**Hand-over note: cylinder for a clamping-station builder**

The customer builds clamping stations under its own name and has the moving units made under contract. Each station needs one compact double-acting pneumatic cylinder that clamps, presses or lifts a workpiece. It must arrive tested and complete, with flow valves, a position switch, a tool block and a pressing pad.

- **Volume and price:** 6,000 a year, at no more than €60 each ex works.
- **Work:** 10 mm stroke and 15 kg payload. At 6 bar it must press with at least 200 N, even when the workpiece meets only the pad's edge, and pull back with 200 N.
- **Speed:** up to 500 mm/s empty; 100 mm/s is enough with the payload. A fitter sets each direction separately with a screwdriver.
- **Air:** usually 6 bar, at most 10 bar, ISO 8573-1 class 7:4:4. Proof test at 15 bar.
- **Duty:** five million double strokes, indoors, behind the station's guard.
- **Bracket:** four M5 screws from behind on a 26 mm square, around a 6 mm pin that stands 3 mm high. Older brackets take M4 bolts right through the cylinder. The bracket's front edge is 20 mm from the cylinder axis.
- **Tubes:** 3 mm at the rod end, 6 mm at the bracket end. Each outlet must be aimable on site through at least half a turn.
- **Tools:** one tool has two M6 threads 24 mm apart, on a line 22 mm from the rod axis; the fixture keeps it from turning. Other tools screw straight onto an M10 x 1.25 rod end. The pad's flat face must be at least 25 mm across.
- **Signal:** 24 V to the controller when the rod is in. The customer's spare switches for type 8 slots must also fit.
- **Room:** 100 mm from bracket to pressing face with the rod in, and 55 mm wide over tool and fittings; tubes and cable don't count. Mass up to 700 g.

# The design

### What the bracket and the pad's edge decide

The bore must give 200 N both ways at 6 bar, yet leave room for screws on a 26 mm square, 18.4 mm from the axis. For the pad, the harder load case is its edge, where the whole push acts about 14.4 mm off the axis with the rod out.

| Choice | Option | At the brief's limits | Result |
|---|---|---|---|
| Bore, 10 mm rod | 20 mm | 188 N out, 141 N back | too weak |
| | **25 mm** | 295 N out, 247 N back | chosen |
| | 32 mm | bore edge 2.4 mm from the screw centres | cuts into M5 screws |
| Rod guidance | 8 mm bush alone | 295 × 14.4 / 7.6 = 559 N per edge; friction takes 112 N and leaves 183 N | too weak |
| | **bush and piston guide ring** | 295 × 14.4 / 15.6 = 272 N each; friction takes 54 N and leaves 240 N | chosen |
| Valve position | side face | 20 + 19.6 + 25 = 64.6 mm wide | too wide |
| | **front face** | 50.1 mm at the worst outlet angles | chosen |

Friction is taken as 0.1. A longer bush would also work, but it would lengthen cap and rod.

### One screw pattern for two jobs

Long tie screws would fill the bracket's four places. The 40 mm section has no room for a second set, because switch slots take the middle of three faces.

Each cap is therefore held by four hollow collar screws, M7 x 0.75 outside and M5 inside. Bracket screws enter the M5 thread, and M4 bolts pass through the 4.2 mm core. At 15 bar the seal area at the 26.4 mm bore mouth loads each screw with 821 / 4 = 205 N. Tightening to 4 N m gives about 2.9 kN.

The same screw serves both ends, which gives 48,000 a year and makes cold heading worthwhile against the €60 aim.

### Barrel, piston and stops

The barrel is 24 mm long. Between bore and slot floor 2.1 mm of aluminium remain, enough for 15 bar and thin enough for a magnet to work a reed switch through it. The bore is honed and anodised for the five million strokes.

The piston carries a two-way seal and, on a skirt, the guide ring. A ring magnet sits inside the skirt, where it takes no load. A separate carrier clamps the piston to the rod and traps ring and magnet.

Air cushioning would need length and more needles. In normal running, a polyurethane buffer at each end is enough:

- Empty: ½ × 0.38 kg × 0.5² = 0.05 J.
- With payload at 100 mm/s: ½ × 15.4 kg × 0.1² = 0.08 J.

Metal meets after 0.75 mm of squeeze. The estimate at 0.1 J and 10 bar is 0.6 mm, so the margin is small and needs a test.

### Rod, block and pad

At 10 bar on the pad's edge, the rod's 8.2 mm thread relief sees 491 × 14.4 / 54.1 mm³ = 131 MPa in bending; a tool that pushes 22 mm off the axis makes it 491 × 22 / 54.1 mm³ = 200 MPa. Both are below the yield of stainless 303, roughly 240 MPa. The relief's corners are drawn sharp, so fatigue must be calculated with this notch, and is to be tested.

The pad is also the block's lock nut, so no separate nut is needed. Each of the two has 10 mm of the rod's thread. The block is steel: it weighs about 275 g, and the 700 g limit allows that.

### Aiming the air and throttling it

Each valve is a banjo clamped by a hollow stud. A quarter turn of the stud frees it for aiming. The front outlet swings through 230° and the rear one through 322°.

The valve throttles outgoing air, so in normal running the piston moves against a cushion of air. The first stroke after an emergency stop has vented both lines lacks it: at 6 bar the push alone could bring 295 N × 0.01 m = 2.95 J to a buffer made for 0.1 J. The machine needs a soft-start valve against this; the buyer is asked for one. Incoming air folds a lip seal and passes freely. A needle with 0.35 mm pitch gives ten turns of adjustment, and a rolled rim keeps it captive.

With 1.8 mm at the needle's seat, 2 to 2.5 mm in cap and outlet and two throttled holes in the stud, only 76 of the 103 Nl/min for 500 mm/s would get out. The seat and the cap's air hole are therefore 2.2 mm wide, the cap's cross hole 3.3 mm and the outlet 3.5 mm, and four throttled holes leave the stud.

### How the pieces are made

| Piece | Material | Process and what it asks |
|---|---|---|
| Barrel | aluminium 6063-T6 | extruded; slots and port band come with the section |
| Caps | aluminium 6061-T6 | extruded section, turned and milled; one common blank |
| Collar screws | steel 23MnB4 | cold headed, thread rolled, drilled and tapped |
| Rod | stainless 303 | turned, flats milled, running face ground |
| Piston, magnet carrier | aluminium 6061-T6 | turned; locating faces in one chucking |
| Buffers | TPU | injection moulded |
| Block | mild steel S235 | sawn from flat bar, milled, zinc plated |
| Pad | steel 11SMnPb30 | turned, flats milled, zinc plated |
| Banjos | zinc | die cast; bores by slide pins, sealing ends machined |
| Valve studs | brass C260 | turned from hexagon; ductile enough to roll the rim |
| Needles | brass C360 | turned and slotted |
| Switch housing | PA6-GF30 | injection moulded, potted |
| Switch board | FR4 | etched; parts and tracks on one side |

Bush, seals, O-rings, guide ring, magnet and push-in fittings are bought. At this volume their tooling would not pay.

### Signal and cable

The reed lies opposite the magnet when the rod is in. It puts 24 V on the black core and lights a lamp. The 3 mm cable leaves the slot beside the front cap and curves clear of the block.

### Assembly and service

1. Press the bush into the front cap and snap in the rod seal. Push the rod in from outside, piston end first, so that neither thread nor flats cross the seal.
2. Screw piston and carrier to the rod, holding it by its flats.
3. Fit the rear cap to the barrel, slide in the piston with the front cap, and tighten.
4. Fit valves and switch, then the block, then the pad at 15 N m.

M4 through bolts go in before the block. The tool's M6 screws lie 25.1 mm from the axis, so turning the rod brings each one beside the body, within reach of a key.

### Check against the brief

| Target | Verdict |
|---|---|
| 10 mm stroke | met |
| 200 N out at the pad's edge | to be tested; 240 N less about 30 N seal friction |
| 200 N back | on the rod's axis to be tested, 247 N less about 25 N seal friction; missed with a tool that pulls 22 mm off the axis, where friction grows with the pull and leaves only 222 / (1 + 0.2 × 22 / 15.6) = 173 N. A cure inside the cylinder would take 200 × 22 × 0.2 / 22 = 40 mm between the guides, 24 mm more than now, and the height has only 12 mm to spare, so the buyer is asked: is 173 N enough with this tool, or can its fixture also keep it from tilting? The model below has the 15.6 mm, and its release waits for the answer |
| 15 kg payload | met; 147 N of 295 N out, and of 173 N back with the tool 22 mm off the axis |
| 500 mm/s empty | to be tested, with little to spare: outgoing air at 6 bar needs up to 4.91 cm² × 500 mm/s × 7 = 103 Nl/min, and the valve passes an estimated 110, tubes not counted. With the needle fully open, the air meets 3.8 and 8.6 mm² in the cap, 3.8 in the seat, 4.0 around the needle's tip, 7.1 in the stud's holes, 9.6 in the outlet and 4.9 in the fitting. This row acts like a single hole of 1 / √(sum of 1 / area²) = 1.87 mm², and 1.87 mm² × 0.7 × 12 Nl/min per mm² and bar × 7 bar = 110 Nl/min. The 3 mm tube can hold back more than the valve; its loss has to be added once the buyer gives its length and bore |
| 100 mm/s with payload | energy within 0.1 J in normal running; buffer to be tested; first stroke after venting open |
| Separate screwdriver setting | met; one slotted needle per direction |
| 10 bar, 15 bar proof | met by calculation, 1.5 × 13.2 / 1.4 = 14 MPa in the barrel's thinnest wall; every unit is tested at 15 bar |
| Air class 7:4:4 | accepted; the seals are greased for life |
| Five million double strokes | to be tested |
| Bracket screws and pin | met; M5 screws may reach 11.5 mm into the body |
| M4 through bolts | they fit; the heads clear the block by 1 mm, and by 0.25 mm with the buffer fully squeezed, but they rest on a narrow seat, at an estimated 400 MPa. That it bears this isn't shown: the collar screw's strength class must be fixed and the bolts' torque derived from it |
| Bracket edge | met; the rear fitting passes 5.5 mm in front |
| 3 and 6 mm tubes, half-turn aiming | met; 230° and 322°, each with the other outlet as delivered; the two must not point at each other |
| M6 tool, M10 x 1.25 rod end | met; two 6.6 mm holes 24 mm apart, on a line 22 mm from the axis, and 20 mm of rod thread |
| 25 mm pad face | met; 28.8 mm |
| 24 V signal with the rod in | to be tested; the reed closes at about 3 mT and gets an estimated 7 mT |
| Type 8 slots | met; slot mouth 5.3 mm, inside 6.5 mm |
| 100 mm height | met; 88 mm |
| 55 mm width | met; 50.1 mm at worst, block held in line |
| 700 g | met; about 610 g, partly estimated |
| €60 | not costed; served by the common cap blank, one collar screw, cast banjos and bought fittings; quotes for pieces, assembly and test are still to be added up |

Three trade-offs remain. The block closes to 3.5 mm above the cap, so the guard is essential. The rod can spin, so an offset tool depends on the fixture. The rear fitting hangs up to 21.5 mm below the mounting face when aimed downward.

design.py (build123d, millimetres) builds the pieces and their assembly, and ends with product, the parts list, where each made piece names the folder of its shop programs. Its other words: bodies: what moves as one, the first standing still; joins: how the copies of a body hold; joints: a tree, each at 0 in the pose drawn; holds_by: the pair that keeps a setting, or hand, or load; stops: copies that meet at the end of a range; cables: drawn only; order: each copy with the way it comes from, and how far; show: about six seconds of the product at work; stands: false if it is held, hung or bolted down; mounted: what a wall, door or bench holds; part_of: the larger machine; yearly: how many are made in a year; spec: the ratings, loads, sizes and flows of such a product; drives: what moves each axis; tools: tool points with their payload. Part 1 of 2:

FILE: design.py
"""Compact double-acting cylinder, 25 bore x 10 stroke, with two one-way flow valves, reed switch, tool block and pad."""

import math

from build123d import *


def tan(degrees):
    return math.tan(math.radians(degrees))


UP = (Align.CENTER, Align.CENTER, Align.MIN)
DOWN = (Align.CENTER, Align.CENTER, Align.MAX)

# ---- Cylinder
BORE = 25.0
STROKE = 10.0
FIT = 0.04  # clearance of running and locating fits, taken off the shaft
LEAD_IN = 0.3
SEAL_LEAD_ANGLE = 30  # of the mouths that seals enter
DRILL_POINT = 118

# ---- Extruded section of barrel and caps
SECTION = 40.0
SCREW_SQUARE = 26.0  # mounting face: 4 x M5 on a 26 mm square
BAND_WIDTH, BAND_RISE = 20.0, 1.5
DIE_RADIUS, LIP_RADIUS = 0.4, 0.25
SLOT_MOUTH, SLOT_WIDTH = 5.3, 6.5  # T-slot for type 8 proximity switches
SLOT_LIP_X, SLOT_FLOOR_X = 18.6, 14.6
SCREW_PLACES = [(sx * SCREW_SQUARE / 2, sy * SCREW_SQUARE / 2) for sx, sy in ((1, 1), (-1, 1), (-1, -1), (1, -1))]

# ---- Barrel
BARREL_LENGTH = 14.0 + STROKE
BORE_LEAD = 1.2  # its mouth, 26.4, is wider than the piston seal and the cap O-rings as fitted
BARREL_THREAD_DEPTH = 11.0

# ---- Caps: z = 0 is the face on the barrel, +z points outward
CAP_LENGTH, CAP_EDGE = 12.75, 0.3
CAP_STEP = 0.4  # the caps are smaller than the barrel all round
BODY_LENGTH = BARREL_LENGTH + 2 * CAP_LENGTH
POCKET_D, POCKET_EDGE = 12.4, 11.4
CAP_HOLE_D = 7.2
SPIGOT_D, SPIGOT_LENGTH = BORE - FIT, 2.5
SPIGOT_GROOVE_D, SPIGOT_GROOVE_WIDTH = 23.0, 1.8
CAP_RING = (22.5, 1.5)  # O-ring bore and cord, squeezed about 17 % between groove, lead-in and joint face
RECESS_D, RECESS_DEPTH = 21.0, 1.5  # air room and landing of the buffer
RECESS_Z = RECESS_DEPTH - SPIGOT_LENGTH
M5, M5_PITCH, M5_CORE = 5.0, 0.8, 4.2  # M5 air ports and mounting threads
PORT_FROM_END = 8.0
PORT_MOUTH_D = 5.3  # the countersink stays inside the sealing ring's lip
PORT_Z = CAP_LENGTH - PORT_FROM_END
PORT_FACE = SECTION / 2 + BAND_RISE - CAP_STEP
PORT_THREAD_DEPTH, PORT_DRILL_DEPTH = 6.5, 8.0
CROSS_HOLE_D, CROSS_HOLE_DEPTH = 3.3, 12.2
AIR_HOLE_D, AIR_HOLE_Y = 2.2, -9.35
CENTRING_D, CENTRING_DEPTH = 6.0, 4.0  # rear centring recess 6 H9
BACKING_D, BACKING_HEIGHT = 20.0, 1.5  # solid metal of the magnet carrier behind the rear buffer
REAR_RECESS_Z = RECESS_Z + BACKING_HEIGHT  # the rear recess is deeper by as much, which also clears the piston screw
BUSH_D, BUSH_PRESS, BUSH_LENGTH, BUSH_TOP = 12.0, 0.04, 8.0, 7.1
BUSH_FREE_BORE = 10.05  # pressing closes it to 10.02 (10 H9), which leaves the rod 0.06
ROD_HOLE_D = 10.6
SEAL_SEAT_D, SEAL_Z, SEAL_HEIGHT, SEAL_LEAD = 15.0, 7.8, 3.2, 1.0  # open to the outside: the seal is pushed straight in
SEAL_NOSE_D, SEAL_NOSE_WIDTH, SEAL_NOSE_RAMP = 16.4, 0.8, 0.9  # groove that the seal's retaining nose snaps into
WIPER_HEIGHT = 0.5
SEAL_TOP = SEAL_Z + SEAL_HEIGHT

# ---- Collar screw: z = 0 under the head
HEAD_D, HEAD_HEIGHT, HEAD_EDGE = 12.0, 7.0, 0.4
COLLAR_THREAD, COLLAR_PITCH = 7.0, 0.75
COLLAR_CORE = COLLAR_THREAD - COLLAR_PITCH
COLLAR_LENGTH, COLLAR_THREAD_LENGTH = 15.0, 10.2  # the outer thread begins below the inner one
SINK_D, SINK_DEPTH = 7.5, 1.5  # sinks the head of an ISO 4762 M4 through bolt to 1 mm under the block
SOCKET_AF, SOCKET_DEPTH = 5.1, 3.0  # for a 5 mm key: passes an M5 screw and leaves the M4 head a closed seat
SOCKET_TOP = HEAD_HEIGHT - SINK_DEPTH
MOUNT_THREAD_DEPTH = 11.5  # from the end face
LEDGE_Z = CAP_LENGTH - HEAD_HEIGHT

# ---- Piston and magnet carrier
PISTON_D, PISTON_LENGTH, PISTON_GROOVE_D, PISTON_GROOVE_WIDTH = 24.4, 4.1, 19.0, 2.5
PISTON_LAND = (PISTON_LENGTH - PISTON_GROOVE_WIDTH) / 2
# The guide ring lies on the piston's skirt with 0.035 of radial play; the rod would cock in its bush only at 0.09
GUIDE_D, GUIDE_BORE, GUIDE_WIDTH = BORE - FIT, 23.0, 2.5
SKIRT_D, SKIRT_BORE = GUIDE_BORE - 0.03, 20.4
MAGNET_D, MAGNET_BORE, MAGNET_LENGTH = 20.0, 14.0, 2.5  # inside the skirt, where it takes no load
CARRIER_LENGTH, CARRIER_FLANGE, CARRIER_HUB_D = 3.4, 0.8, MAGNET_BORE - 0.1
BARB_D, BARB_ROOT_D, BARB_HEIGHT = 12.7, 12.0, 1.5  # dovetail hubs that keep the buffers
PISTON_BORE = 7.5
ROD_RING, ROD_RING_SEAT_D, ROD_RING_SEAT_DEPTH, ROD_RING_LEAD = (PISTON_BORE, 1.5), 9.9, 2.2, 0.7
PILOT_DEPTH, HEAD_SEAT_D, CARRIER_HOLE_D = 2.0, 10.0, 5.3
PISTON_SCREW_LENGTH = 10.0
BUFFER_D, BUFFER_TOP_D, BUFFER_HEIGHT = 17.0, 16.6, 2.25  # gives 0.6 under 0.1 J at 10 bar; metal would meet at 0.75
VENTS, VENT_WIDTH, VENT_DEPTH = 4, 2.0, 0.8
CARRIER_Z = CAP_LENGTH - REAR_RECESS_Z + BUFFER_HEIGHT + BACKING_HEIGHT  # retracted, from the rear face
PISTON_Z = CARRIER_Z + CARRIER_LENGTH
MAGNET_Z = CARRIER_Z + CARRIER_FLANGE

# ---- Rod: z = 0 at the shoulder on the piston
ROD_SIZE = 10.0
ROD_D = ROD_SIZE - FIT
ROD_Z = PISTON_Z + PISTON_LENGTH + BARB_HEIGHT
ROD_STANDOUT = 5.5
ROD_LENGTH = BODY_LENGTH + ROD_STANDOUT - ROD_Z
ROD_THREAD, ROD_PITCH, ROD_THREAD_LENGTH = 10.0, 1.25, 22.0  # rod end M10 x 1.25
RELIEF_D, RELIEF_WIDTH, ROD_TIP_CHAMFER = 8.2, 2.0, 0.9
ROD_FLATS_AF, ROD_FLATS_LENGTH = 9.0, 6.0  # with the rod out, 4 mm are free under the block for a spanner
ROD_LEAD, ROD_LEAD_ANGLE = 1.2, 15  # the rod enters its seal with this end
ROD_LEAD_D = ROD_D - 2 * ROD_LEAD * tan(ROD_LEAD_ANGLE)
STUB_D, STUB_LENGTH = PISTON_BORE - FIT, PISTON_LENGTH + BARB_HEIGHT + PILOT_DEPTH - 0.2  # centres piston and carrier
STUB_THREAD_DEPTH, STUB_DRILL_DEPTH = 10.5, 13.0

# ---- Tool block: z = 0 is its underside, on the rod's axis
BLOCK_WIDTH, BLOCK_HEIGHT, BLOCK_EDGE, BLOCK_GAP = 40.0, 16.0, 0.5, 3.5
BLOCK_FRONT, BLOCK_LENGTH = -33.0, 60.0
BLOCK_BACK = BLOCK_FRONT + BLOCK_LENGTH
BLOCK_MOUTH_D, BLOCK_MOUTH_DEPTH = 10.5, 2.5  # clears the rod's plain end
TOOL_SCREWS = [(-12.0, -22.0), (12.0, -22.0)]  # counterbores for M6 cap screws
TOOL_HOLE_D, TOOL_SINK_D, TOOL_SINK_DEPTH = 6.6, 11.0, 6.5
PAD_SEAT_D, PAD_SEAT_DEPTH = 16.5, 2.0  # leaves block and pad 10 mm of the rod's thread each
LINE_Z, LINE_WIDTH, LINE_DEPTH = 3.0, 0.4, 0.3  # witness line across the end face
BLOCK_Z = BODY_LENGTH + BLOCK_GAP

# ---- Pad, which is also the block's lock nut: z = 0 on its seat in the block
PAD_D, PAD_HEAD, PAD_EDGE = 30.0, 6.5, 0.6
NECK_D, NECK_TOP, NECK_FILLET = 20.0, 14.5, 1.0
PAD_FOOT_D, PAD_FOOT = PAD_SEAT_D - 0.5, PAD_SEAT_DEPTH + 0.2
PAD_HEIGHT = NECK_TOP + PAD_HEAD
PAD_FLATS_AF, PAD_FLATS_HEIGHT = 17.0, PAD_SEAT_DEPTH + 8.0  # 8 mm stand above the block, for a DIN 3110 spanner
PAD_Z = BLOCK_Z + BLOCK_HEIGHT - PAD_SEAT_DEPTH
ROD_CORE = ROD_THREAD - ROD_PITCH
PAD_THREAD_DEPTH, PAD_DRILL_DEPTH = 12.0, 14.5

# ---- Flow valve: z = 0 on the port face, the outlet along +x
FRONT_OUTLET, REAR_OUTLET = 90.0, 38.0  # from straight down, toward the left
RING_D, RING_BORE, RING_THICK = 9.0, 6.6, 1.0  # bonded seal for M5: its steel ring takes the clamping force
LIP_BORE, LIP_PROUD, WEB_BORE, WEB_THICK = 5.7, 0.15, 4.7, 0.2  # its rubber lip seals, and the web keeps it on the thread
TOP_RING_D, TOP_RING_THICK = 10.0, 0.5  # steel washer that spreads the stud's 900 N over the zinc
BANJO_WIDTH, BANJO_HEIGHT, BANJO_BACK_R, BANJO_CORNER, BANJO_DRAFT = 10.0, 14.5, 5.5, 0.8, 1.5
BOSS_D, BOSS_END, BOSS_Z, BOSS_EDGE = 9.0, 12.2, 9.2, 0.3  # BOSS_Z from the banjo's foot
SEAM_WIDTH, SEAM_RISE = 0.5, 0.15  # the die's parting seam along the boss
BANJO_BORE, BANJO_REAMED, BANJO_SUMP_D, BANJO_FLOOR, BANJO_FOOT_HOLE = 7.2, 12.5, 7.0, 1.2, 5.2
BANJO_LEAD = 0.6  # for the check seal and the stud's O-ring
OUTLET_THREAD_DEPTH, OUTLET_DRILL_DEPTH, OUTLET_HOLE_D = 6.2, 7.4, 3.5

STUD_TIP, STUD_THREAD_END, THREAD_CHAMFER = -5.0, 1.0, 0.55
STUD_HEX_Z = RING_THICK + BANJO_HEIGHT + TOP_RING_THICK
STUD_AF, STUD_CORNER_D, STUD_HEX_TOP, STUD_CROWN = 9.0, 10.1, 21.0, 21.5
SLEEVE_D, SLEEVE_TOP, SLEEVE_BLEND = 5.2, 25.0, 0.4
RIM_HEIGHT, RIM_D, RIM_BORE = 0.8, 4.2, 3.4  # as rolled
RIM_MOUTH = 4.6  # before rolling, the rim is the lead-in for the needle's O-ring
STUD_PILOT_D, STUD_PILOT_Z, STUD_NECK_D = BANJO_BORE - 0.1, 12.7, 5.4
STUD_RING, STUD_GROOVE_D, STUD_GROOVE_Z, STUD_GROOVE_WIDTH = (5.5, 1.0), 5.6, 13.5, 1.4  # seals the top of the banjo, also when slackened
CHECK_GROOVE_D, CHECK_Z, CHECK_WIDTH = 4.2, 4.4, 2.0
CHECK_BACK_D, CHECK_BACK_WIDTH = 6.2, 0.7
STUD_HOLE_D, STUD_HOLES_Z = 1.5, (3.0, 8.5)  # free way below the check seal, throttled way above it
SEAT_D, SEAT_Z = 2.2, 7.2
NEEDLE_THREAD, NEEDLE_PITCH, NEEDLE_THREAD_FOOT = 3.0, 0.35, 9.6
NEEDLE_CORE = NEEDLE_THREAD - NEEDLE_PITCH
SLEEVE_BORE, SLEEVE_FLOOR = 4.0, 17.0

# ---- Needle: z = 0 where its cone closes the seat
NEEDLE_TURNS, NEEDLE_OPEN = 10, 5
NEEDLE_TIP_D, NEEDLE_TIP_Z, NEEDLE_STEM_D = 0.9, -3.0, 2.35
NEEDLE_CONE_TOP = -NEEDLE_TIP_Z * (NEEDLE_STEM_D - SEAT_D) / (SEAT_D - NEEDLE_TIP_D)
NEEDLE_THREAD_Z, NEEDLE_RELIEF_Z, NEEDLE_RELIEF_D = 3.0, 9.0, 2.4
NEEDLE_HEAD_D, NEEDLE_HEAD_Z = SLEEVE_BORE - 0.1, 10.4
NEEDLE_TOP = 13.6
NEEDLE_RING, NEEDLE_GROOVE_D, NEEDLE_GROOVE_Z, NEEDLE_GROOVE_WIDTH = (2.4, 1.0), 2.4, 10.9, 1.4
NEEDLE_SLOT, NEEDLE_SLOT_DEPTH = 0.6, 0.7

# ---- Bought push-in fittings for 3 and 6 mm tube, M5: z = 0 on the sealing ring; their grab rings and tube seals stay undrawn
SMALL = dict(tube=3.0, af=7.0, foot_d=8.0, hex_from=1.0, hex_to=5.7, round_d=6.6, length=6.1, flange_d=5.8, flange=0.6, gap=0.5)
LARGE = dict(tube=6.0, af=10.0, foot_d=9.9, hex_from=1.0, hex_to=8.8, round_d=9.9, length=14.0, flange_d=9.6, flange=1.2, gap=0.8)
SMALL.update(stop=0.0, collet=2.6)  # tube stop, and how far the release collet reaches in
LARGE.update(stop=1.5, collet=5.0)
FITTING_SHANK, FITTING_RUN_OUT, FITTING_WAY_D = 5.5, 0.8, 2.5
TUBE_PLAY, COLLET_PLAY = 0.15, 0.1
COLLET_WALL, COLLET_BEAD, BEAD_LENGTH = 0.5, 0.45, 0.9
HEX_ACROSS = 1.16  # just over the corners of a hexagon, per mm across flats

# ---- Reed switch: x along the slot toward the cable, z = 0 its open side, toward the bore
SWITCH_LENGTH, SWITCH_HEIGHT, SWITCH_LIFT = 31.0, 5.1, 0.3
SWITCH_FOOT, SWITCH_BACK, SWITCH_DRAFT = 6.2, 5.0, 1.0
SWITCH_SHOULDER = SLOT_LIP_X - SLOT_FLOOR_X - SWITCH_LIFT
GRUB_X, GRUB_D, GRUB_PITCH, GRUB_LENGTH = 2.4, 2.0, 0.4, 5.0
TROUGH_X, TROUGH_WIDTH, TROUGH_DEPTH, SWITCH_FILLET = 4.8, 3.4, 4.2, 0.25
BOARD_LENGTH, BOARD_WIDTH, BOARD_THICK, BOARD_Z, BOARD_PLAY = 19.0, 4.2, 0.8, 0.5, 0.1
BOARD_X = TROUGH_X + BOARD_PLAY
LAMP_X, REED_X, WINDOW_D = 1.6, 10.2, 1.6  # along the board
WIRE_PADS = [(16.6, 0.0), (16.6, 1.1), (16.6, -1.1)]  # brown 24 V, black signal, blue 0 V
CORE_D = 0.8
PARTS_WIDTH, PARTS_HEIGHT = 3.1, 2.3  # room of the board's parts in the resin
CABLE_D, CABLE_Z, SHEATH_X = 3.0, 2.4, 25.0  # the resin grips 6 mm of the sheath
SWITCH_Z = MAGNET_Z + MAGNET_LENGTH / 2 - BOARD_X - REED_X  # the reed lies opposite the retracted magnet


# ---------------------------------------------------------------- sketches


def half_section(points):
    """Half section of a round piece from (diameter, z) corners."""
    with BuildSketch(Plane.XZ) as half:
        with BuildLine():
            Polyline([(d / 2, z) for d, z in points], close=True)
        make_face()
    return half.sketch


def point_of(d):
    """Length of a twist drill's point."""
    return d / 2 / tan(DRILL_POINT / 2)


def drilled(d, mouth, end):
    """Half section of a drilled hole along z, with its point beyond end."""
    return half_section([(0, mouth), (d, mouth), (d, end), (0, end + math.copysign(point_of(d), end - mouth))])


def lead_mouth(bore, lead):
    """Diameter at which a lead-in for a seal begins."""
    return bore + 2 * lead * tan(SEAL_LEAD_ANGLE)


def extrusion_outline(step=0.0):
    """Rounded square with the port band toward -y."""
    size = SECTION - 2 * step
    with BuildSketch() as outline:
        RectangleRounded(size, size, (size - SCREW_SQUARE) / 2)
        with Locations((0, -size / 2)):
            Rectangle(BAND_WIDTH - step, 2 * BAND_RISE)
        fillet(outline.vertices().filter_by_position(Axis.X, -BAND_WIDTH / 2, BAND_WIDTH / 2), DIE_RADIUS)
    return outline.sketch


def extrusion_section(step=0.0):
    """A switch slot in each face but that of the ports."""
    with BuildSketch() as section:
        add(extrusion_outline(step))
        with PolarLocations(0, 3, angular_range=270):
            with Locations(((SLOT_FLOOR_X + SLOT_LIP_X) / 2, 0)):
                Rectangle(SLOT_LIP_X - SLOT_FLOOR_X, SLOT_WIDTH, mode=Mode.SUBTRACT)
            with Locations((SLOT_LIP_X, 0)):
                Rectangle(2 * (SLOT_LIP_X - SLOT_FLOOR_X) - 2, SLOT_MOUTH, mode=Mode.SUBTRACT)
        corners = [v for v in section.vertices() if min(abs(v.X), abs(v.Y)) < SLOT_WIDTH]
        lips = [v for v in corners if math.isclose(max(abs(v.X), abs(v.Y)), SLOT_LIP_X)]
        fillet([v for v in corners if v not in lips], DIE_RADIUS)
        fillet([v for v in section.vertices() if any(v.distance_to(lip) < 0.01 for lip in lips)], LIP_RADIUS)
    return section.sketch


def banjo_section():
    """Flat sides, round back, and a front that is drafted from the parting line."""
    half = BANJO_WIDTH / 2
    back = -math.sqrt(BANJO_BACK_R**2 - half**2)
    front = half - half * tan(BANJO_DRAFT)
    with BuildSketch() as section:
        with BuildLine():
            Polyline((back, -half), (front, -half), (half, 0), (front, half), (back, half))
            ThreePointArc((back, half), (-BANJO_BACK_R, 0), (back, -half))
        make_face()
        fillet([v for v in section.vertices() if abs(v.Y) > 1], BANJO_CORNER)
    return section.sketch


# ---------------------------------------------------------------- cylinder body


def make_barrel():
    """The bore is honed to Ra 0.2 and smooth anodised: 25 H9, Ra 0.4 at most."""
    wide = lead_mouth(BORE, BORE_LEAD)
    with BuildPart() as barrel:
        extrude(extrusion_section(), BARREL_LENGTH)
        bore = [(0, 0), (wide, 0), (BORE, BORE_LEAD), (BORE, BARREL_LENGTH - BORE_LEAD), (wide, BARREL_LENGTH), (0, BARREL_LENGTH)]
        revolve(half_section(bore), Axis.Z, mode=Mode.SUBTRACT)
        with Locations(*SCREW_PLACES):
            Cylinder(COLLAR_CORE / 2, BARREL_LENGTH, align=UP, mode=Mode.SUBTRACT)
        for end in (Plane.XY.offset(BARREL_LENGTH), Plane.YX):
            with Locations(end), Locations(*SCREW_PLACES):
                CounterSinkHole(COLLAR_THREAD / 2, COLLAR_THREAD / 2 + LEAD_IN, BARREL_THREAD_DEPTH, 90)
    return barrel.part


def cap_blank():
    """What both caps share: spigot, air recess, corner pockets, port and air holes."""
    with BuildPart() as cap:
        extrude(extrusion_outline(CAP_STEP), CAP_LENGTH)
        chamfer(cap.edges().group_by(Axis.Z)[-1], CAP_EDGE)
        extrude(extrusion_section(CAP_STEP), CAP_LENGTH, mode=Mode.INTERSECT)
        spigot = [
            (0, 0), (SPIGOT_GROOVE_D, 0), (SPIGOT_GROOVE_D, -SPIGOT_GROOVE_WIDTH), (SPIGOT_D, -SPIGOT_GROOVE_WIDTH),
            (SPIGOT_D, LEAD_IN - SPIGOT_LENGTH), (SPIGOT_D - 2 * LEAD_IN, -SPIGOT_LENGTH),
            (RECESS_D, -SPIGOT_LENGTH), (RECESS_D, RECESS_Z), (0, RECESS_Z),
        ]
        revolve(half_section(spigot), Axis.Z)
        with BuildSketch(Plane.XY.offset(LEDGE_Z)):
            with Locations(*SCREW_PLACES):
                Circle(POCKET_D / 2)
            with PolarLocations(0, 4), Locations((POCKET_EDGE, POCKET_EDGE)):
                Rectangle(SECTION / 2, SECTION / 2, align=Align.MIN)
        extrude(amount=HEAD_HEIGHT, mode=Mode.SUBTRACT)
        with Locations((0, 0, LEDGE_Z)), Locations(*SCREW_PLACES):
            CounterSinkHole(CAP_HOLE_D / 2, CAP_HOLE_D / 2 + LEAD_IN, LEDGE_Z, 90)
        port = Plane((0, -PORT_FACE, PORT_Z), x_dir=(1, 0, 0), z_dir=(0, -1, 0))
        port_axis = Axis(port.origin, port.z_dir)
        with Locations(port):
            CounterSinkHole(M5 / 2, PORT_MOUTH_D / 2, PORT_THREAD_DEPTH, 90)
        revolve(port * drilled(M5_CORE, 0, -PORT_DRILL_DEPTH), port_axis, mode=Mode.SUBTRACT)
        revolve(port * drilled(CROSS_HOLE_D, 0, -CROSS_HOLE_DEPTH), port_axis, mode=Mode.SUBTRACT)
        air_axis = Axis((0, AIR_HOLE_Y, 0), (0, 0, 1))
        revolve(Pos(0, AIR_HOLE_Y) * drilled(AIR_HOLE_D, RECESS_Z, PORT_Z), air_axis, mode=Mode.SUBTRACT)
    return cap.part


def make_front_cap():
    nose = SEAL_TOP - SEAL_NOSE_WIDTH
    with BuildPart() as cap:
        add(cap_blank())
        rod_way = [
            (0, RECESS_Z), (BUSH_D + 2 * LEAD_IN, RECESS_Z), (BUSH_D, RECESS_Z + LEAD_IN), (BUSH_D, BUSH_TOP),
            (ROD_HOLE_D, BUSH_TOP), (ROD_HOLE_D, SEAL_Z), (SEAL_SEAT_D, SEAL_Z), (SEAL_SEAT_D, nose - SEAL_NOSE_RAMP),
            (SEAL_NOSE_D, nose), (SEAL_NOSE_D, SEAL_TOP), (SEAL_SEAT_D, SEAL_TOP),
            (SEAL_SEAT_D, CAP_LENGTH - SEAL_LEAD), (lead_mouth(SEAL_SEAT_D, SEAL_LEAD), CAP_LENGTH), (0, CAP_LENGTH),
        ]
        revolve(half_section(rod_way), Axis.Z, mode=Mode.SUBTRACT)
    return cap.part


def make_rear_cap():
    with BuildPart() as cap:
        add(cap_blank())
        with Locations((0, 0, CAP_LENGTH)):
            CounterSinkHole(CENTRING_D / 2, CENTRING_D / 2 + LEAD_IN, CENTRING_DEPTH, 90)
        with Locations((0, 0, RECESS_Z)):
            Cylinder(RECESS_D / 2, BACKING_HEIGHT, align=UP, mode=Mode.SUBTRACT)
    return cap.part


def make_collar_screw():
    with BuildPart() as screw:
        Cylinder(HEAD_D / 2, HEAD_HEIGHT, align=UP)
        chamfer(screw.edges().filter_by(GeomType.CIRCLE), HEAD_EDGE)
        Cylinder(COLLAR_THREAD / 2, COLLAR_LENGTH, align=DOWN)
        chamfer(screw.edges().sort_by(Axis.Z)[0], THREAD_CHAMFER)
        with BuildSketch(Plane.XY.offset(SOCKET_TOP)):
            RegularPolygon(SOCKET_AF / 2, 6, major_radius=False)
        extrude(amount=-SOCKET_DEPTH, mode=Mode.SUBTRACT)
        with Locations((0, 0, HEAD_HEIGHT)):
            Hole(SINK_D / 2, SINK_DEPTH)
            Hole(M5 / 2, MOUNT_THREAD_DEPTH)
            Hole(M5_CORE / 2)  # passes an M4 through bolt
    return screw.part


def make_bush():
    """Drawn at its free size."""
    with BuildPart() as bush:
        Cylinder((BUSH_D + BUSH_PRESS) / 2, BUSH_LENGTH, align=DOWN)  # 0.025 to 0.055 over its H7 seat
        Cylinder(BUSH_FREE_BORE / 2, BUSH_LENGTH, align=DOWN, mode=Mode.SUBTRACT)
        chamfer(bush.edges().filter_by(GeomType.CIRCLE), 0.2)
    return bush.part


def make_rod_seal():
    """Pressure lips toward the piston, retaining nose and wiper lip outward; drawn at its free size."""
    inside, outside, nose, high = ROD_SIZE, SEAL_SEAT_D, SEAL_NOSE_D - 0.1, SEAL_HEIGHT
    with BuildPart() as seal:
        section = [
            (inside + 0.2, 0.1), (inside + 1.2, 0.1), (inside + 2.0, 1.3), (outside - 2.0, 1.3), (outside - 1.2, 0.1), (outside - 0.2, 0.1),
            (outside + 0.6, 0.5), (outside - 0.1, 1.5), (nose, high - 0.7), (nose, high), (inside + 2.0, high), (inside + 0.8, high + WIPER_HEIGHT),
            (inside - 0.2, high + WIPER_HEIGHT), (inside + 0.4, high - 0.4), (inside + 0.2, 1.7), (inside - 0.4, 0.5),
        ]
        revolve(half_section(section), Axis.Z)
    return seal.part


def make_o_ring(bore, cord):
    with BuildPart() as ring:
        Torus((bore + cord) / 2, cord / 2)
    return ring.part


# ---------------------------------------------------------------- piston and rod


def make_rod():
    tip = ROD_LENGTH + ROD_THREAD_LENGTH
    thread_z = ROD_LENGTH + RELIEF_WIDTH
    with BuildPart() as rod:
        outline = [
            (0, -STUB_LENGTH), (STUB_D - 2 * LEAD_IN, -STUB_LENGTH), (STUB_D, LEAD_IN - STUB_LENGTH), (STUB_D, 0), (ROD_LEAD_D, 0),
            (ROD_D, ROD_LEAD), (ROD_D, ROD_LENGTH - LEAD_IN), (ROD_D - 2 * LEAD_IN, ROD_LENGTH), (RELIEF_D, ROD_LENGTH), (RELIEF_D, thread_z),
            (ROD_THREAD, thread_z), (ROD_THREAD, tip - ROD_TIP_CHAMFER), (ROD_THREAD - 2 * ROD_TIP_CHAMFER, tip), (0, tip),
        ]
        revolve(half_section(outline), Axis.Z)
        with Locations(Plane.YX.offset(STUB_LENGTH)):
            CounterSinkHole(M5 / 2, M5 / 2 + LEAD_IN, STUB_THREAD_DEPTH, 90)
        revolve(drilled(M5_CORE, -STUB_LENGTH, STUB_DRILL_DEPTH - STUB_LENGTH), Axis.Z, mode=Mode.SUBTRACT)
        with Locations((0, 0, ROD_LENGTH)), GridLocations(0, ROD_FLATS_AF + ROD_SIZE, 1, 2):
            Box(ROD_SIZE, ROD_SIZE, ROD_FLATS_LENGTH, align=DOWN, mode=Mode.SUBTRACT)
    return rod.part


def make_piston():
    """Carries the seal in its groove and the guide ring on its skirt; z = 0 is the floor inside the skirt."""
    land, top = PISTON_LAND, PISTON_LENGTH + BARB_HEIGHT
    with BuildPart() as piston:
        section = [
            (ROD_RING_SEAT_D, ROD_RING_LEAD), (lead_mouth(ROD_RING_SEAT_D, ROD_RING_LEAD), 0), (SKIRT_BORE, 0), (SKIRT_BORE, LEAD_IN - GUIDE_WIDTH),
            (SKIRT_BORE + 2 * LEAD_IN, -GUIDE_WIDTH), (SKIRT_D - 2 * LEAD_IN, -GUIDE_WIDTH), (SKIRT_D, LEAD_IN - GUIDE_WIDTH), (SKIRT_D, 0),
            (PISTON_D, 0), (PISTON_D, land), (PISTON_GROOVE_D, land), (PISTON_GROOVE_D, PISTON_LENGTH - land),
            (PISTON_D, PISTON_LENGTH - land), (PISTON_D, PISTON_LENGTH - LEAD_IN), (PISTON_D - 2 * LEAD_IN, PISTON_LENGTH),
            (BARB_ROOT_D, PISTON_LENGTH), (BARB_D, top), (PISTON_BORE + 2 * LEAD_IN, top), (PISTON_BORE, top - LEAD_IN),
            (PISTON_BORE, ROD_RING_SEAT_DEPTH), (ROD_RING_SEAT_D, ROD_RING_SEAT_DEPTH),
        ]
        revolve(half_section(section), Axis.Z)
    return piston.part


def make_magnet_carrier():
    """Its hub clamps the piston to the rod, its backing takes the buffer's blow, and its flange keeps magnet and guide ring in place."""
    pilot, foot = CARRIER_LENGTH - PILOT_DEPTH, -BACKING_HEIGHT - BARB_HEIGHT
    with BuildPart() as carrier:
        section = [
            (HEAD_SEAT_D, foot), (BARB_D, foot), (BARB_ROOT_D, -BACKING_HEIGHT), (BACKING_D - 2 * LEAD_IN, -BACKING_HEIGHT),
            (BACKING_D, LEAD_IN - BACKING_HEIGHT), (BACKING_D, 0), (PISTON_D - 2 * LEAD_IN, 0), (PISTON_D, LEAD_IN),
            (PISTON_D, CARRIER_FLANGE), (CARRIER_HUB_D, CARRIER_FLANGE), (CARRIER_HUB_D, CARRIER_LENGTH - LEAD_IN),
            (CARRIER_HUB_D - 2 * LEAD_IN, CARRIER_LENGTH), (PISTON_BORE + 2 * LEAD_IN, CARRIER_LENGTH), (PISTON_BORE, CARRIER_LENGTH - LEAD_IN),
            (PISTON_BORE, pilot), (CARRIER_HOLE_D, pilot), (CARRIER_HOLE_D, 0), (HEAD_SEAT_D, 0),
        ]
        revolve(half_section(section), Axis.Z)
    return carrier.part


def make_buffer():
    """Snaps over a dovetail hub; the vents let air across it at the end of the stroke."""
    top_bore = BARB_ROOT_D + (BARB_D - BARB_ROOT_D) * BUFFER_HEIGHT / BARB_HEIGHT
    with BuildPart() as buffer:
        revolve(half_section([(BARB_ROOT_D, 0), (BUFFER_D, 0), (BUFFER_TOP_D, BUFFER_HEIGHT), (top_bore, BUFFER_HEIGHT)]), Axis.Z)
        with Locations((0, 0, BUFFER_HEIGHT)), PolarLocations(BUFFER_D / 2, VENTS, 45):
            Box(BUFFER_D / 2, VENT_WIDTH, VENT_DEPTH, align=DOWN, mode=Mode.SUBTRACT)
    return buffer.part


def make_ring(outside, bore, thick):
    with BuildPart() as ring:
        Cylinder(outside / 2, thick, align=UP)
        Cylinder(bore / 2, thick, align=UP, mode=Mode.SUBTRACT)
    return ring.part


def make_guide_ring():
    with BuildPart() as ring:
        add(make_ring(GUIDE_D, GUIDE_BORE, GUIDE_WIDTH))
        with Locations((0, BORE / 2, GUIDE_WIDTH / 2)):
            Box(1, 4, 2 * GUIDE_WIDTH, rotation=(0, 30, 0), mode=Mode.SUBTRACT)  # scarf joint
    return ring.part


def make_piston_seal():
    """Waisted two-way seal, drawn at its free size."""
    inside, outside, wide = PISTON_GROOVE_D / 2 - 0.1, BORE / 2 + 0.3, PISTON_GROOVE_WIDTH - 0.2
    with BuildPart() as seal:
        with BuildSketch(Plane.XZ):
            with Locations(((inside + outside) / 2, 0)):
                SlotOverall(outside - inside, wide)
            with Locations(((inside + outside) / 2, 0)), GridLocations(0, wide + 0.4, 1, 2):
                Circle(0.6, mode=Mode.SUBTRACT)
        revolve(axis=Axis.Z)
    return seal.part


def make_button_screw():
    """ISO 7380 M5."""
    with BuildPart() as screw:
        with BuildSketch(Plane.XZ):
            with BuildLine():
                Polyline((1.9, 2.75), (0, 2.75), (0, -PISTON_SCREW_LENGTH), (1.9, -PISTON_SCREW_LENGTH), (M5 / 2, 0.6 - PISTON_SCREW_LENGTH), (M5 / 2, 0), (4.75, 0), (4.75, 0.4))
                ThreePointArc((4.75, 0.4), (3.55, 1.85), (1.9, 2.75))
            make_face()
        revolve(axis=Axis.Z)
        with BuildSketch(Plane.XY.offset(2.75)):
            RegularPolygon(1.5, 6, major_radius=False)
        extrude(amount=-1.6, mode=Mode.SUBTRACT)
    return screw.part


# ---------------------------------------------------------------- tooling


def make_block():
    with BuildPart() as block:
        with BuildSketch() as plan:
            with Locations((0, BLOCK_FRONT + BLOCK_LENGTH / 2)):
                Rectangle(BLOCK_WIDTH, BLOCK_LENGTH)
            chamfer(plan.vertices(), BLOCK_EDGE)
        extrude(amount=BLOCK_HEIGHT)
        chamfer(block.edges().group_by(Axis.Z)[0] + block.edges().group_by(Axis.Z)[-1], BLOCK_EDGE)
        with Locations((0, 0, BLOCK_HEIGHT - PAD_SEAT_DEPTH)):
            Cylinder(PAD_SEAT_D / 2, PAD_SEAT_DEPTH, align=UP, mode=Mode.SUBTRACT)
            CounterSinkHole(ROD_THREAD / 2, ROD_THREAD / 2 + LEAD_IN, BLOCK_HEIGHT, 90)
        Cylinder(BLOCK_MOUTH_D / 2, BLOCK_MOUTH_DEPTH, align=UP, mode=Mode.SUBTRACT)
        with Locations(*TOOL_SCREWS):
            Cylinder(TOOL_HOLE_D / 2, BLOCK_HEIGHT, align=UP, mode=Mode.SUBTRACT)
            Cylinder(TOOL_SINK_D / 2, TOOL_SINK_DEPTH, align=UP, mode=Mode.SUBTRACT)
        with Locations((0, BLOCK_FRONT, LINE_Z)):
            Box(BLOCK_WIDTH, 2 * LINE_DEPTH, LINE_WIDTH, mode=Mode.SUBTRACT)
    return block.part


def make_pad():
    with BuildPart() as pad:
        Cylinder(PAD_FOOT_D / 2, PAD_FOOT, align=UP)
        with Locations((0, 0, NECK_TOP)):
            Cylinder(NECK_D / 2, NECK_TOP - PAD_FOOT, align=DOWN)
            Cylinder(PAD_D / 2, PAD_HEAD, align=UP)
        foot, neck, head = (rounds.sort_by(Axis.Z) for rounds in pad.edges().filter_by(GeomType.CIRCLE).group_by(SortBy.RADIUS))
        fillet(neck[-1], NECK_FILLET)
        chamfer(head, PAD_EDGE)
        chamfer([foot[0], neck[0]], LEAD_IN)
        with Locations(Plane.YX):
            CounterSinkHole(ROD_THREAD / 2, ROD_THREAD / 2 + LEAD_IN, PAD_THREAD_DEPTH, 90)
        revolve(drilled(ROD_CORE, 0, PAD_DRILL_DEPTH), Axis.Z, mode=Mode.SUBTRACT)
        with GridLocations(PAD_FLATS_AF + NECK_D, 0, 2, 1):
            Box(NECK_D, NECK_D, PAD_FLATS_HEIGHT, align=UP, mode=Mode.SUBTRACT)
    return pad.part


# ---------------------------------------------------------------- flow valves


def parting_seam():
    """A fine ridge along each side of the boss."""
    with BuildPart() as seam:
        with BuildSketch(Plane.YZ.offset(BOSS_END - BOSS_EDGE)):
            with Locations((0, BOSS_Z)), PolarLocations(BOSS_D / 2, 2, 90):
                Polygon((SEAM_RISE, 0), (-SEAM_RISE, SEAM_WIDTH), (-SEAM_RISE, -SEAM_WIDTH), align=None)
        extrude(amount=BANJO_WIDTH / 2 - 0.5 - BOSS_END + BOSS_EDGE)
    return seam.part


def make_banjo():
    outlet = Plane((BOSS_END, 0, BOSS_Z), x_dir=(0, 1, 0), z_dir=(1, 0, 0))
    with BuildPart() as banjo:
        extrude(banjo_section(), BANJO_HEIGHT)
        with Locations(outlet):
            Cylinder(BOSS_D / 2, BOSS_END - BANJO_WIDTH / 2 + 0.5, align=DOWN)
        chamfer(banjo.edges().sort_by(Axis.X)[-1], BOSS_EDGE)
        add(parting_seam())
        reamed = BANJO_HEIGHT - BANJO_REAMED
        bore = [
            (0, 0), (BANJO_FOOT_HOLE, 0), (BANJO_FOOT_HOLE, BANJO_FLOOR), (BANJO_SUMP_D, BANJO_FLOOR), (BANJO_SUMP_D, reamed), (BANJO_BORE, reamed),
            (BANJO_BORE, BANJO_HEIGHT - BANJO_LEAD), (lead_mouth(BANJO_BORE, BANJO_LEAD), BANJO_HEIGHT), (0, BANJO_HEIGHT),
        ]
        revolve(half_section(bore), Axis.Z, mode=Mode.SUBTRACT)
        with Locations(outlet):
            CounterSinkHole(M5 / 2, PORT_MOUTH_D / 2, OUTLET_THREAD_DEPTH, 90)
            Hole(OUTLET_HOLE_D / 2, BOSS_END)
        revolve(outlet * drilled(M5_CORE, 0, -OUTLET_DRILL_DEPTH), Axis(outlet.origin, outlet.z_dir), mode=Mode.SUBTRACT)
    return banjo.part


def stud_outline():
    """Outside of the stud from the thread's tip to the foot of the sleeve."""
    back, groove_top = CHECK_Z + CHECK_WIDTH, STUD_GROOVE_Z + STUD_GROOVE_WIDTH
    corner = (STUD_CORNER_D - STUD_AF) / 2 * tan(30)
    return [
        (M5 - 2 * THREAD_CHAMFER, STUD_TIP), (M5, STUD_TIP + THREAD_CHAMFER), (M5, CHECK_Z), (CHECK_GROOVE_D, CHECK_Z), (CHECK_GROOVE_D, back),
        (CHECK_BACK_D, back), (CHECK_BACK_D, back + CHECK_BACK_WIDTH), (STUD_NECK_D, back + CHECK_BACK_WIDTH), (STUD_NECK_D, STUD_PILOT_Z),
        (STUD_PILOT_D - 2 * LEAD_IN, STUD_PILOT_Z), (STUD_PILOT_D, STUD_PILOT_Z + LEAD_IN), (STUD_PILOT_D, STUD_GROOVE_Z),
        (STUD_GROOVE_D, STUD_GROOVE_Z), (STUD_GROOVE_D, groove_top), (STUD_PILOT_D, groove_top), (STUD_PILOT_D, STUD_HEX_Z),
        (STUD_AF - 0.1, STUD_HEX_Z), (STUD_CORNER_D, STUD_HEX_Z + corner), (STUD_CORNER_D, STUD_HEX_TOP),
        (STUD_AF - 0.4, STUD_CROWN), (SLEEVE_D, STUD_CROWN),
    ]


def make_valve_stud(rolled=True):
    """Hollow screw with the needle's seat. Its rim is rolled in once the needle is inside."""
    rim = SLEEVE_TOP - RIM_HEIGHT
    top_d, top_bore = (RIM_D, RIM_BORE) if rolled else (SLEEVE_D, RIM_MOUTH)
    seat_cone = point_of(NEEDLE_CORE) - point_of(SEAT_D)
    with BuildPart() as stud:
        sleeve = [(SLEEVE_D, rim), (top_d, SLEEVE_TOP), (top_bore, SLEEVE_TOP), (SLEEVE_BORE, rim)]
        inside = [
            (SLEEVE_BORE, SLEEVE_FLOOR), (NEEDLE_THREAD, SLEEVE_FLOOR - point_of(SLEEVE_BORE - NEEDLE_THREAD)), (NEEDLE_THREAD, NEEDLE_THREAD_FOOT),
            (NEEDLE_CORE, NEEDLE_THREAD_FOOT), (NEEDLE_CORE, SEAT_Z + seat_cone), (SEAT_D, SEAT_Z), (SEAT_D, STUD_TIP),
        ]
        revolve(half_section(stud_outline() + sleeve + inside), Axis.Z)
        crown = stud.edges().filter_by(GeomType.CIRCLE).filter_by_position(Axis.Z, STUD_CROWN, STUD_CROWN)
        fillet(crown.sort_by(SortBy.RADIUS)[0], SLEEVE_BLEND)
        with BuildSketch(Plane.XY.offset(STUD_TIP)):
            RegularPolygon(STUD_AF / 2, 6, major_radius=False)
        extrude(amount=SLEEVE_TOP - STUD_TIP, mode=Mode.INTERSECT)
        with Locations(*[(0, 0, z) for z in STUD_HOLES_Z]):
            Cylinder(STUD_HOLE_D / 2, STUD_AF, rotation=(90, 0, 0), mode=Mode.SUBTRACT)
        with Locations((0, 0, STUD_HOLES_Z[1])):  # the throttled way has four holes
            Cylinder(STUD_HOLE_D / 2, STUD_AF, rotation=(0, 90, 0), mode=Mode.SUBTRACT)
    return stud.part


def make_needle():
    groove_top = NEEDLE_GROOVE_Z + NEEDLE_GROOVE_WIDTH
    with BuildPart() as needle:
        outline = [
            (0, NEEDLE_TIP_Z), (NEEDLE_TIP_D, NEEDLE_TIP_Z), (NEEDLE_STEM_D, NEEDLE_CONE_TOP), (NEEDLE_STEM_D, NEEDLE_THREAD_Z),
            (NEEDLE_THREAD - 2 * LEAD_IN, NEEDLE_THREAD_Z), (NEEDLE_THREAD, NEEDLE_THREAD_Z + LEAD_IN), (NEEDLE_THREAD, NEEDLE_RELIEF_Z),
            (NEEDLE_RELIEF_D, NEEDLE_RELIEF_Z), (NEEDLE_RELIEF_D, NEEDLE_HEAD_Z), (NEEDLE_HEAD_D, NEEDLE_HEAD_Z),
            (NEEDLE_HEAD_D, NEEDLE_GROOVE_Z), (NEEDLE_GROOVE_D, NEEDLE_GROOVE_Z), (NEEDLE_GROOVE_D, groove_top), (NEEDLE_HEAD_D, groove_top),
            (NEEDLE_HEAD_D, NEEDLE_TOP), (0, NEEDLE_TOP),
        ]
        revolve(half_section(outline), Axis.Z)
        with Locations((0, 0, NEEDLE_TOP)):
            Box(2 * NEEDLE_HEAD_D, NEEDLE_SLOT, NEEDLE_SLOT_DEPTH, align=DOWN, mode=Mode.SUBTRACT)
    return needle.part


def make_check_seal():
    """The lip points at the cylinder: incoming air folds it, outgoing air presses it shut."""
    inside, outside, high = CHECK_GROOVE_D, BANJO_BORE, CHECK_WIDTH
    with BuildPart() as seal:
        section = [
            (inside - 0.1, 0.1), (inside + 0.9, 0.1), (inside + 1.1, 1.1), (outside - 1.4, 1.1), (outside - 0.5, 0.1),
            (outside + 0.25, 0.3), (outside - 0.9, high), (inside - 0.1, high),
        ]
        revolve(half_section(section), Axis.Z)
    return seal.part


def make_sealing_lip():
    """The rubber of a bonded seal, drawn at its free size."""
    low, high = (RING_THICK - WEB_THICK) / 2, (RING_THICK + WEB_THICK) / 2
    with BuildPart() as lip:
        section = [
            (RING_BORE, 0.1), (RING_BORE, RING_THICK - 0.1), (LIP_BORE, RING_THICK + LIP_PROUD), (LIP_BORE, high),
            (WEB_BORE, high), (WEB_BORE, low), (LIP_BORE, low), (LIP_BORE, -LIP_PROUD),
        ]
        revolve(half_section(section), Axis.Z)
    return lip.part


# ---------------------------------------------------------------- push-in fittings


def fitting(size):
    """Body with its thread, hexagon, seat for the release collet, tube socket and air way."""
    corner, length, socket = size["af"] * HEX_ACROSS, size["length"], size["tube"] + TUBE_PLAY
    bore = socket + 2 * COLLET_WALL + COLLET_PLAY
    floor = length - size["collet"]
    ledge = floor + size["gap"] + BEAD_LENGTH
    low_cone, high_cone = ((corner - size[end]) / 2 * tan(30) for end in ("foot_d", "round_d"))
    with BuildPart() as body:
        outside = [
            (M5 - 2 * THREAD_CHAMFER, -FITTING_SHANK), (M5, THREAD_CHAMFER - FITTING_SHANK), (M5, 0), (size["foot_d"], 0),
            (size["foot_d"], size["hex_from"] - low_cone), (corner, size["hex_from"]), (corner, size["hex_to"] - high_cone), (size["round_d"], size["hex_to"]),
            (size["round_d"], length - LEAD_IN), (size["round_d"] - 2 * LEAD_IN, length),
        ]
        inside = [
            (bore, length), (bore, ledge), (bore + 2 * COLLET_BEAD, ledge), (bore + 2 * COLLET_BEAD, floor), (socket, floor),
            (socket, size["stop"]), (FITTING_WAY_D, size["stop"]), (FITTING_WAY_D, -FITTING_SHANK),
        ]
        revolve(half_section(outside + inside), Axis.Z)
        with BuildSketch(Plane.XY.offset(size["hex_from"] - low_cone)):
            Circle(corner)
            RegularPolygon(size["af"] / 2, 6, major_radius=False, mode=Mode.SUBTRACT)
        extrude(amount=length, mode=Mode.SUBTRACT)
    return body.part


def collet(size):
    """Pressed in, it spreads the grab ring and frees the tube; z = 0 under its flange."""
    bore, tip, top = size["tube"] + TUBE_PLAY, -size["collet"], size["flange"]
    outside = bore + 2 * COLLET_WALL
    with BuildPart() as part:
        section = [
            (bore + 2 * LEAD_IN, top), (size["flange_d"] - 2 * LEAD_IN, top), (size["flange_d"], top - LEAD_IN), (size["flange_d"], 0), (outside, 0),
            (outside, tip + BEAD_LENGTH), (outside + 2 * COLLET_BEAD, tip + BEAD_LENGTH), (outside - 0.2, tip), (bore, tip), (bore, top - LEAD_IN),
        ]
        revolve(half_section(section), Axis.Z)
    return part.part


def make_small_fitting():
    return fitting(SMALL)


def make_large_fitting():
    return fitting(LARGE)


def make_small_collet():
    return collet(SMALL)


def make_large_collet():
    return collet(LARGE)


# ---------------------------------------------------------------- reed switch


def switch_room():
    """The board's seat and the trough for its parts and the cable, drafted from the open side."""
    with BuildPart() as room:
        with BuildSketch():
            with Locations((TROUGH_X, 0)):
                RectangleRounded(BOARD_LENGTH + 2 * BOARD_PLAY, BOARD_WIDTH + 2 * BOARD_PLAY, SWITCH_FILLET, align=(Align.MIN, Align.CENTER))
        extrude(amount=BOARD_Z + BOARD_THICK, taper=SWITCH_DRAFT)
        with BuildSketch():
            with Locations((TROUGH_X + 0.3, 0)):
                RectangleRounded(SWITCH_LENGTH - TROUGH_X + 1, TROUGH_WIDTH, 2 * SWITCH_FILLET, align=(Align.MIN, Align.CENTER))
        extrude(amount=TROUGH_DEPTH, taper=SWITCH_DRAFT)
        fillet(room.edges().group_by(Axis.Z)[-1], SWITCH_FILLET)
        with Locations((BOARD_X + LAMP_X, 0, TROUGH_DEPTH)):
            Cylinder(WINDOW_D / 2, SWITCH_HEIGHT - TROUGH_DEPTH, align=UP)
    return room.part


def switch_outside():
    with BuildPart() as outside:
        with BuildSketch():
            RectangleRounded(SWITCH_LENGTH, SWITCH_FOOT, 0.8, align=(Align.MIN, Align.CENTER))
        extrude(amount=SWITCH_SHOULDER, taper=SWITCH_DRAFT)
        with BuildSketch(Plane.XY.offset(SWITCH_SHOULDER)):
            with Locations((SWITCH_LENGTH / 2, 0)):
                RectangleRounded(SWITCH_LENGTH - 0.8, SWITCH_BACK, 0.6)
        extrude(amount=SWITCH_HEIGHT - SWITCH_SHOULDER, taper=SWITCH_DRAFT)
        shoulder = outside.faces().filter_by(Plane.XY).sort_by(Axis.Z)[1]
        fillet(shoulder.inner_wires()[0].edges(), SWITCH_FILLET)
    return outside.part


def make_switch_housing():
    with BuildPart() as housing:
        add(switch_outside())
        add(switch_room(), mode=Mode.SUBTRACT)
        with Locations((GRUB_X, 0)):
            Cylinder(GRUB_D / 2, SWITCH_HEIGHT, align=UP, mode=Mode.SUBTRACT)
    return housing.part


def make_switch_board():
    with BuildPart() as board:
        Box(BOARD_LENGTH, BOARD_WIDTH, BOARD_THICK, align=(Align.MIN, Align.CENTER, Align.MIN))
    return board.part


def make_potting():
    """Clear resin round the board, its parts and the cable's sheath; it also fills the lamp's window."""
    along = (Align.MIN, Align.CENTER, Align.MIN)
    with BuildPart() as resin:
        add(switch_room())
        add(switch_outside(), mode=Mode.INTERSECT)
        with Locations((BOARD_X, 0, BOARD_Z)):
            Box(BOARD_LENGTH, BOARD_WIDTH, BOARD_THICK, align=along, mode=Mode.SUBTRACT)
        with Locations((BOARD_X + 0.5, 0, BOARD_Z + BOARD_THICK)):
            Box(SHEATH_X - BOARD_X, PARTS_WIDTH, PARTS_HEIGHT, align=along, mode=Mode.SUBTRACT)
        with Locations((SHEATH_X, 0, CABLE_Z)):
            Cylinder(CABLE_D / 2, SWITCH_LENGTH, rotation=(0, 90, 0), align=UP, mode=Mode.SUBTRACT)
    return resin.part


def make_grub_screw():
    """ISO 4026 M2."""
    with BuildPart() as screw:
        Cylinder(GRUB_D / 2, GRUB_LENGTH, align=DOWN)
        chamfer(screw.edges().sort_by(Axis.Z)[0], 0.25)
        with BuildSketch():
            RegularPolygon(0.45, 6, major_radius=False)
        extrude(amount=-1.3, mode=Mode.SUBTRACT)
    return screw.part


# ---------------------------------------------------------------- places

# The rear fitting hangs below the rear face, which is bolted to a bracket of the machine
REAR_REACH = BOSS_END + RING_THICK + LARGE["length"] + LARGE["gap"] + LARGE["flange"]
MOUNT_HEIGHT = REAR_REACH * math.cos(math.radians(REAR_OUTLET)) + (LARGE["flange_d"] / 2 - LEAD_IN) * math.sin(math.radians(REAR_OUTLET)) - PORT_FROM_END
BODY = Pos(0, 0, MOUNT_HEIGHT)
REAR = BODY * Pos(0, 0, CAP_LENGTH) * Rot(0, 180, 0)
FRONT = BODY * Pos(0, 0, CAP_LENGTH + BARREL_LENGTH)
FRONT_PORT = FRONT * Pos(0, -PORT_FACE, PORT_Z) * Rot(90, 0, 0)
REAR_PORT = BODY * Pos(0, -PORT_FACE, PORT_FROM_END) * Rot(90, 0, 0)
FRONT_BANJO = FRONT_PORT * Pos(0, 0, RING_THICK) * Rot(0, 0, -90 - FRONT_OUTLET)

REAR_BANJO = REAR_PORT * Pos(0, 0, RING_THICK) * Rot(0, 0, -90 - REAR_OUTLET)
OUTLET = Pos(BOSS_END, 0, BOSS_Z) * Rot(0, 90, 0)
FRONT_FITTING = FRONT_BANJO * OUTLET * Pos(0, 0, RING_THICK)
REAR_FITTING = REAR_BANJO * OUTLET * Pos(0, 0, RING_THICK)
NEEDLE = Pos(0, 0, SEAT_Z + NEEDLE_OPEN * NEEDLE_PITCH)
SWITCH = BODY * Plane((SLOT_FLOOR_X + SWITCH_LIFT, 0, SWITCH_Z), x_dir=(0, 0, 1), z_dir=(1, 0, 0)).location
BOARD = SWITCH * Pos(BOARD_X, 0, BOARD_Z)
CABLE_X = SLOT_FLOOR_X + SWITCH_LIFT + CABLE_Z
# x, y, height, slope and sweep to the back: the cable stays clear of the block at any angle of the rod
CABLE_WAY = [(CABLE_X, 0, 34, 90, 0), (24, 2.5, 44.5, 35, 32), (46, 17.5, 51, 7, 15), (69, 18, 47, -25, 0), (86, 18, 37, -38, 0)]
VALVES = (FRONT_PORT, REAR_PORT)
SEALING_FACES = (*VALVES, FRONT_BANJO * OUTLET, REAR_BANJO * OUTLET)


def at(place, x=0.0, y=0.0, z=0.0):
    return list((place * Pos(x, y, z)).position)


def way(place, x=0.0, y=0.0, z=1.0):
    return list((place * Pos(x, y, z)).position - place.position)


if __name__ == "__main__":
    collar_screw, buffer, banjo, stud, needle = make_collar_screw(), make_buffer(), make_banjo(), make_valve_stud(), make_needle()
    cap_ring, needle_ring, check_seal = make_o_ring(*CAP_RING), make_o_ring(*NEEDLE_RING), make_check_seal()
    sealing_ring, sealing_lip = make_ring(RING_D, RING_BORE, RING_THICK), make_sealing_lip()
    top_ring, stud_o_ring = make_ring(TOP_RING_D, BANJO_BORE, TOP_RING_THICK), make_o_ring(*STUD_RING)
    assembly = Compound(children=[
        BODY * Pos(0, 0, CAP_LENGTH) * make_barrel(),  # Barrel-1
        FRONT * make_front_cap(),  # Front cap-1
        REAR * make_rear_cap(),  # Rear cap-1
        *[cap * Pos(x, y, LEDGE_Z) * collar_screw for cap in (FRONT, REAR) for x, y in SCREW_PLACES],  # Collar screw
        *[cap * Pos(0, 0, -SPIGOT_GROOVE_WIDTH / 2) * cap_ring for cap in (FRONT, REAR)],  # Cap O-ring
        FRONT * Pos(0, 0, BUSH_TOP) * make_bush(),  # Rod bush-1
        FRONT * Pos(0, 0, SEAL_Z) * make_rod_seal(),  # Rod seal-1
        BODY * Pos(0, 0, ROD_Z) * make_rod(),  # Piston rod-1
        BODY * Pos(0, 0, PISTON_Z) * make_piston(),  # Piston-1
        BODY * Pos(0, 0, PISTON_Z + PISTON_LENGTH / 2) * make_piston_seal(),  # Piston seal-1
        BODY * Pos(0, 0, PISTON_Z + (ROD_RING_LEAD + ROD_RING_SEAT_DEPTH) / 2) * make_o_ring(*ROD_RING),  # Piston O-ring-1
        BODY * Pos(0, 0, CARRIER_Z) * make_magnet_carrier(),  # Magnet carrier-1
        BODY * Pos(0, 0, MAGNET_Z) * make_ring(MAGNET_D, MAGNET_BORE, MAGNET_LENGTH),  # Magnet ring-1
        BODY * Pos(0, 0, MAGNET_Z) * make_guide_ring(),  # Guide ring-1
        BODY * Pos(0, 0, PISTON_Z + PISTON_LENGTH) * buffer,  # Buffer-1
        BODY * Pos(0, 0, CARRIER_Z - BACKING_HEIGHT) * Rot(0, 180, 0) * buffer,  # Buffer-2
        BODY * Pos(0, 0, CARRIER_Z) * Rot(0, 180, 0) * make_button_screw(),  # Piston screw-1
        BODY * Pos(0, 0, BLOCK_Z) * make_block(),  # Tool block-1
        BODY * Pos(0, 0, PAD_Z) * Rot(0, 0, 45) * make_pad(),  # Pad-1
        *[place * banjo for place in (FRONT_BANJO, REAR_BANJO)],  # Banjo
        *[port * Rot(0, 0, turn) * stud for port, turn in zip(VALVES, (22, 25))],  # Valve stud
        *[port * Pos(0, 0, CHECK_Z) * check_seal for port in VALVES],  # Check seal
        *[port * Pos(0, 0, RING_THICK + BANJO_HEIGHT) * top_ring for port in VALVES],  # Stud ring
        *[port * Pos(0, 0, STUD_GROOVE_Z + STUD_GROOVE_WIDTH / 2) * stud_o_ring for port in VALVES],  # Stud O-ring
        *[place * sealing_ring for place in SEALING_FACES],  # Sealing ring
        *[place * sealing_lip for place in SEALING_FACES],  # Sealing lip
        *[port * NEEDLE * Rot(0, 0, turn) * needle for port, turn in zip(VALVES, (-30, 50))],  # Needle
        *[port * NEEDLE * Pos(0, 0, NEEDLE_GROOVE_Z + NEEDLE_GROOVE_WIDTH / 2) * needle_ring for port in VALVES],  # Needle O-ring
        FRONT_FITTING * Rot(0, 0, 10) * make_small_fitting(),  # Small fitting-1
        FRONT_FITTING * Pos(0, 0, SMALL["length"] + SMALL["gap"]) * make_small_collet(),  # Small collet-1
        REAR_FITTING * Rot(0, 0, 45) * make_large_fitting(),  # Large fitting-1
        REAR_FITTING * Pos(0, 0, LARGE["length"] + LARGE["gap"]) * make_large_collet(),  # Large collet-1
        SWITCH * make_switch_housing(),  # Switch housing-1
        BOARD * make_switch_board(),  # Switch board-1
        SWITCH * make_potting(),  # Potting-1
        SWITCH * Pos(GRUB_X, 0, GRUB_LENGTH - SWITCH_LIFT) * make_grub_screw(),  # Switch screw-1
    ])


def thread(d, pitch, start, end, male=False):
    return {"male": male, "d": d, "pitch": pitch, "from": list(start), "to": list(end)}


def made(folder, material, finish, **more):
    return {"folder": folder, "material": material, "finish": finish, **more}


def put(*copies, side=None, travel=0, **more):
    return {"put": list(copies), **({"from": side, "travel": travel} if side else {}), **more}


def group(name, *steps):
    return {"group": name, "steps": list(steps)}


ABOVE, BELOW, OUT, IN = [0, 0, 1], [0, 0, -1], [0, -1, 0], [0, 1, 0]
PORT_THREAD = thread(M5, M5_PITCH, (0, -PORT_FACE, PORT_Z), (0, PORT_THREAD_DEPTH - PORT_FACE, PORT_Z))
FITTING_THREAD = thread(M5, M5_PITCH, (0, 0, -FITTING_SHANK), (0, 0, -FITTING_RUN_OUT), True)
CAP_FINISH, NICKEL = "#c9c7c0 satin aluminium", "nickel"
BONDED_SEAL = "self-centring bonded seal for M5, 5.7 x 9 x 1, steel ring with NBR lip"
SMALL_FITTING, LARGE_FITTING = (f"straight push-in fitting M5 for {size['tube']:.0f} mm tube, 16 bar, stainless grab ring, NBR tube seal" for size in (SMALL, LARGE))
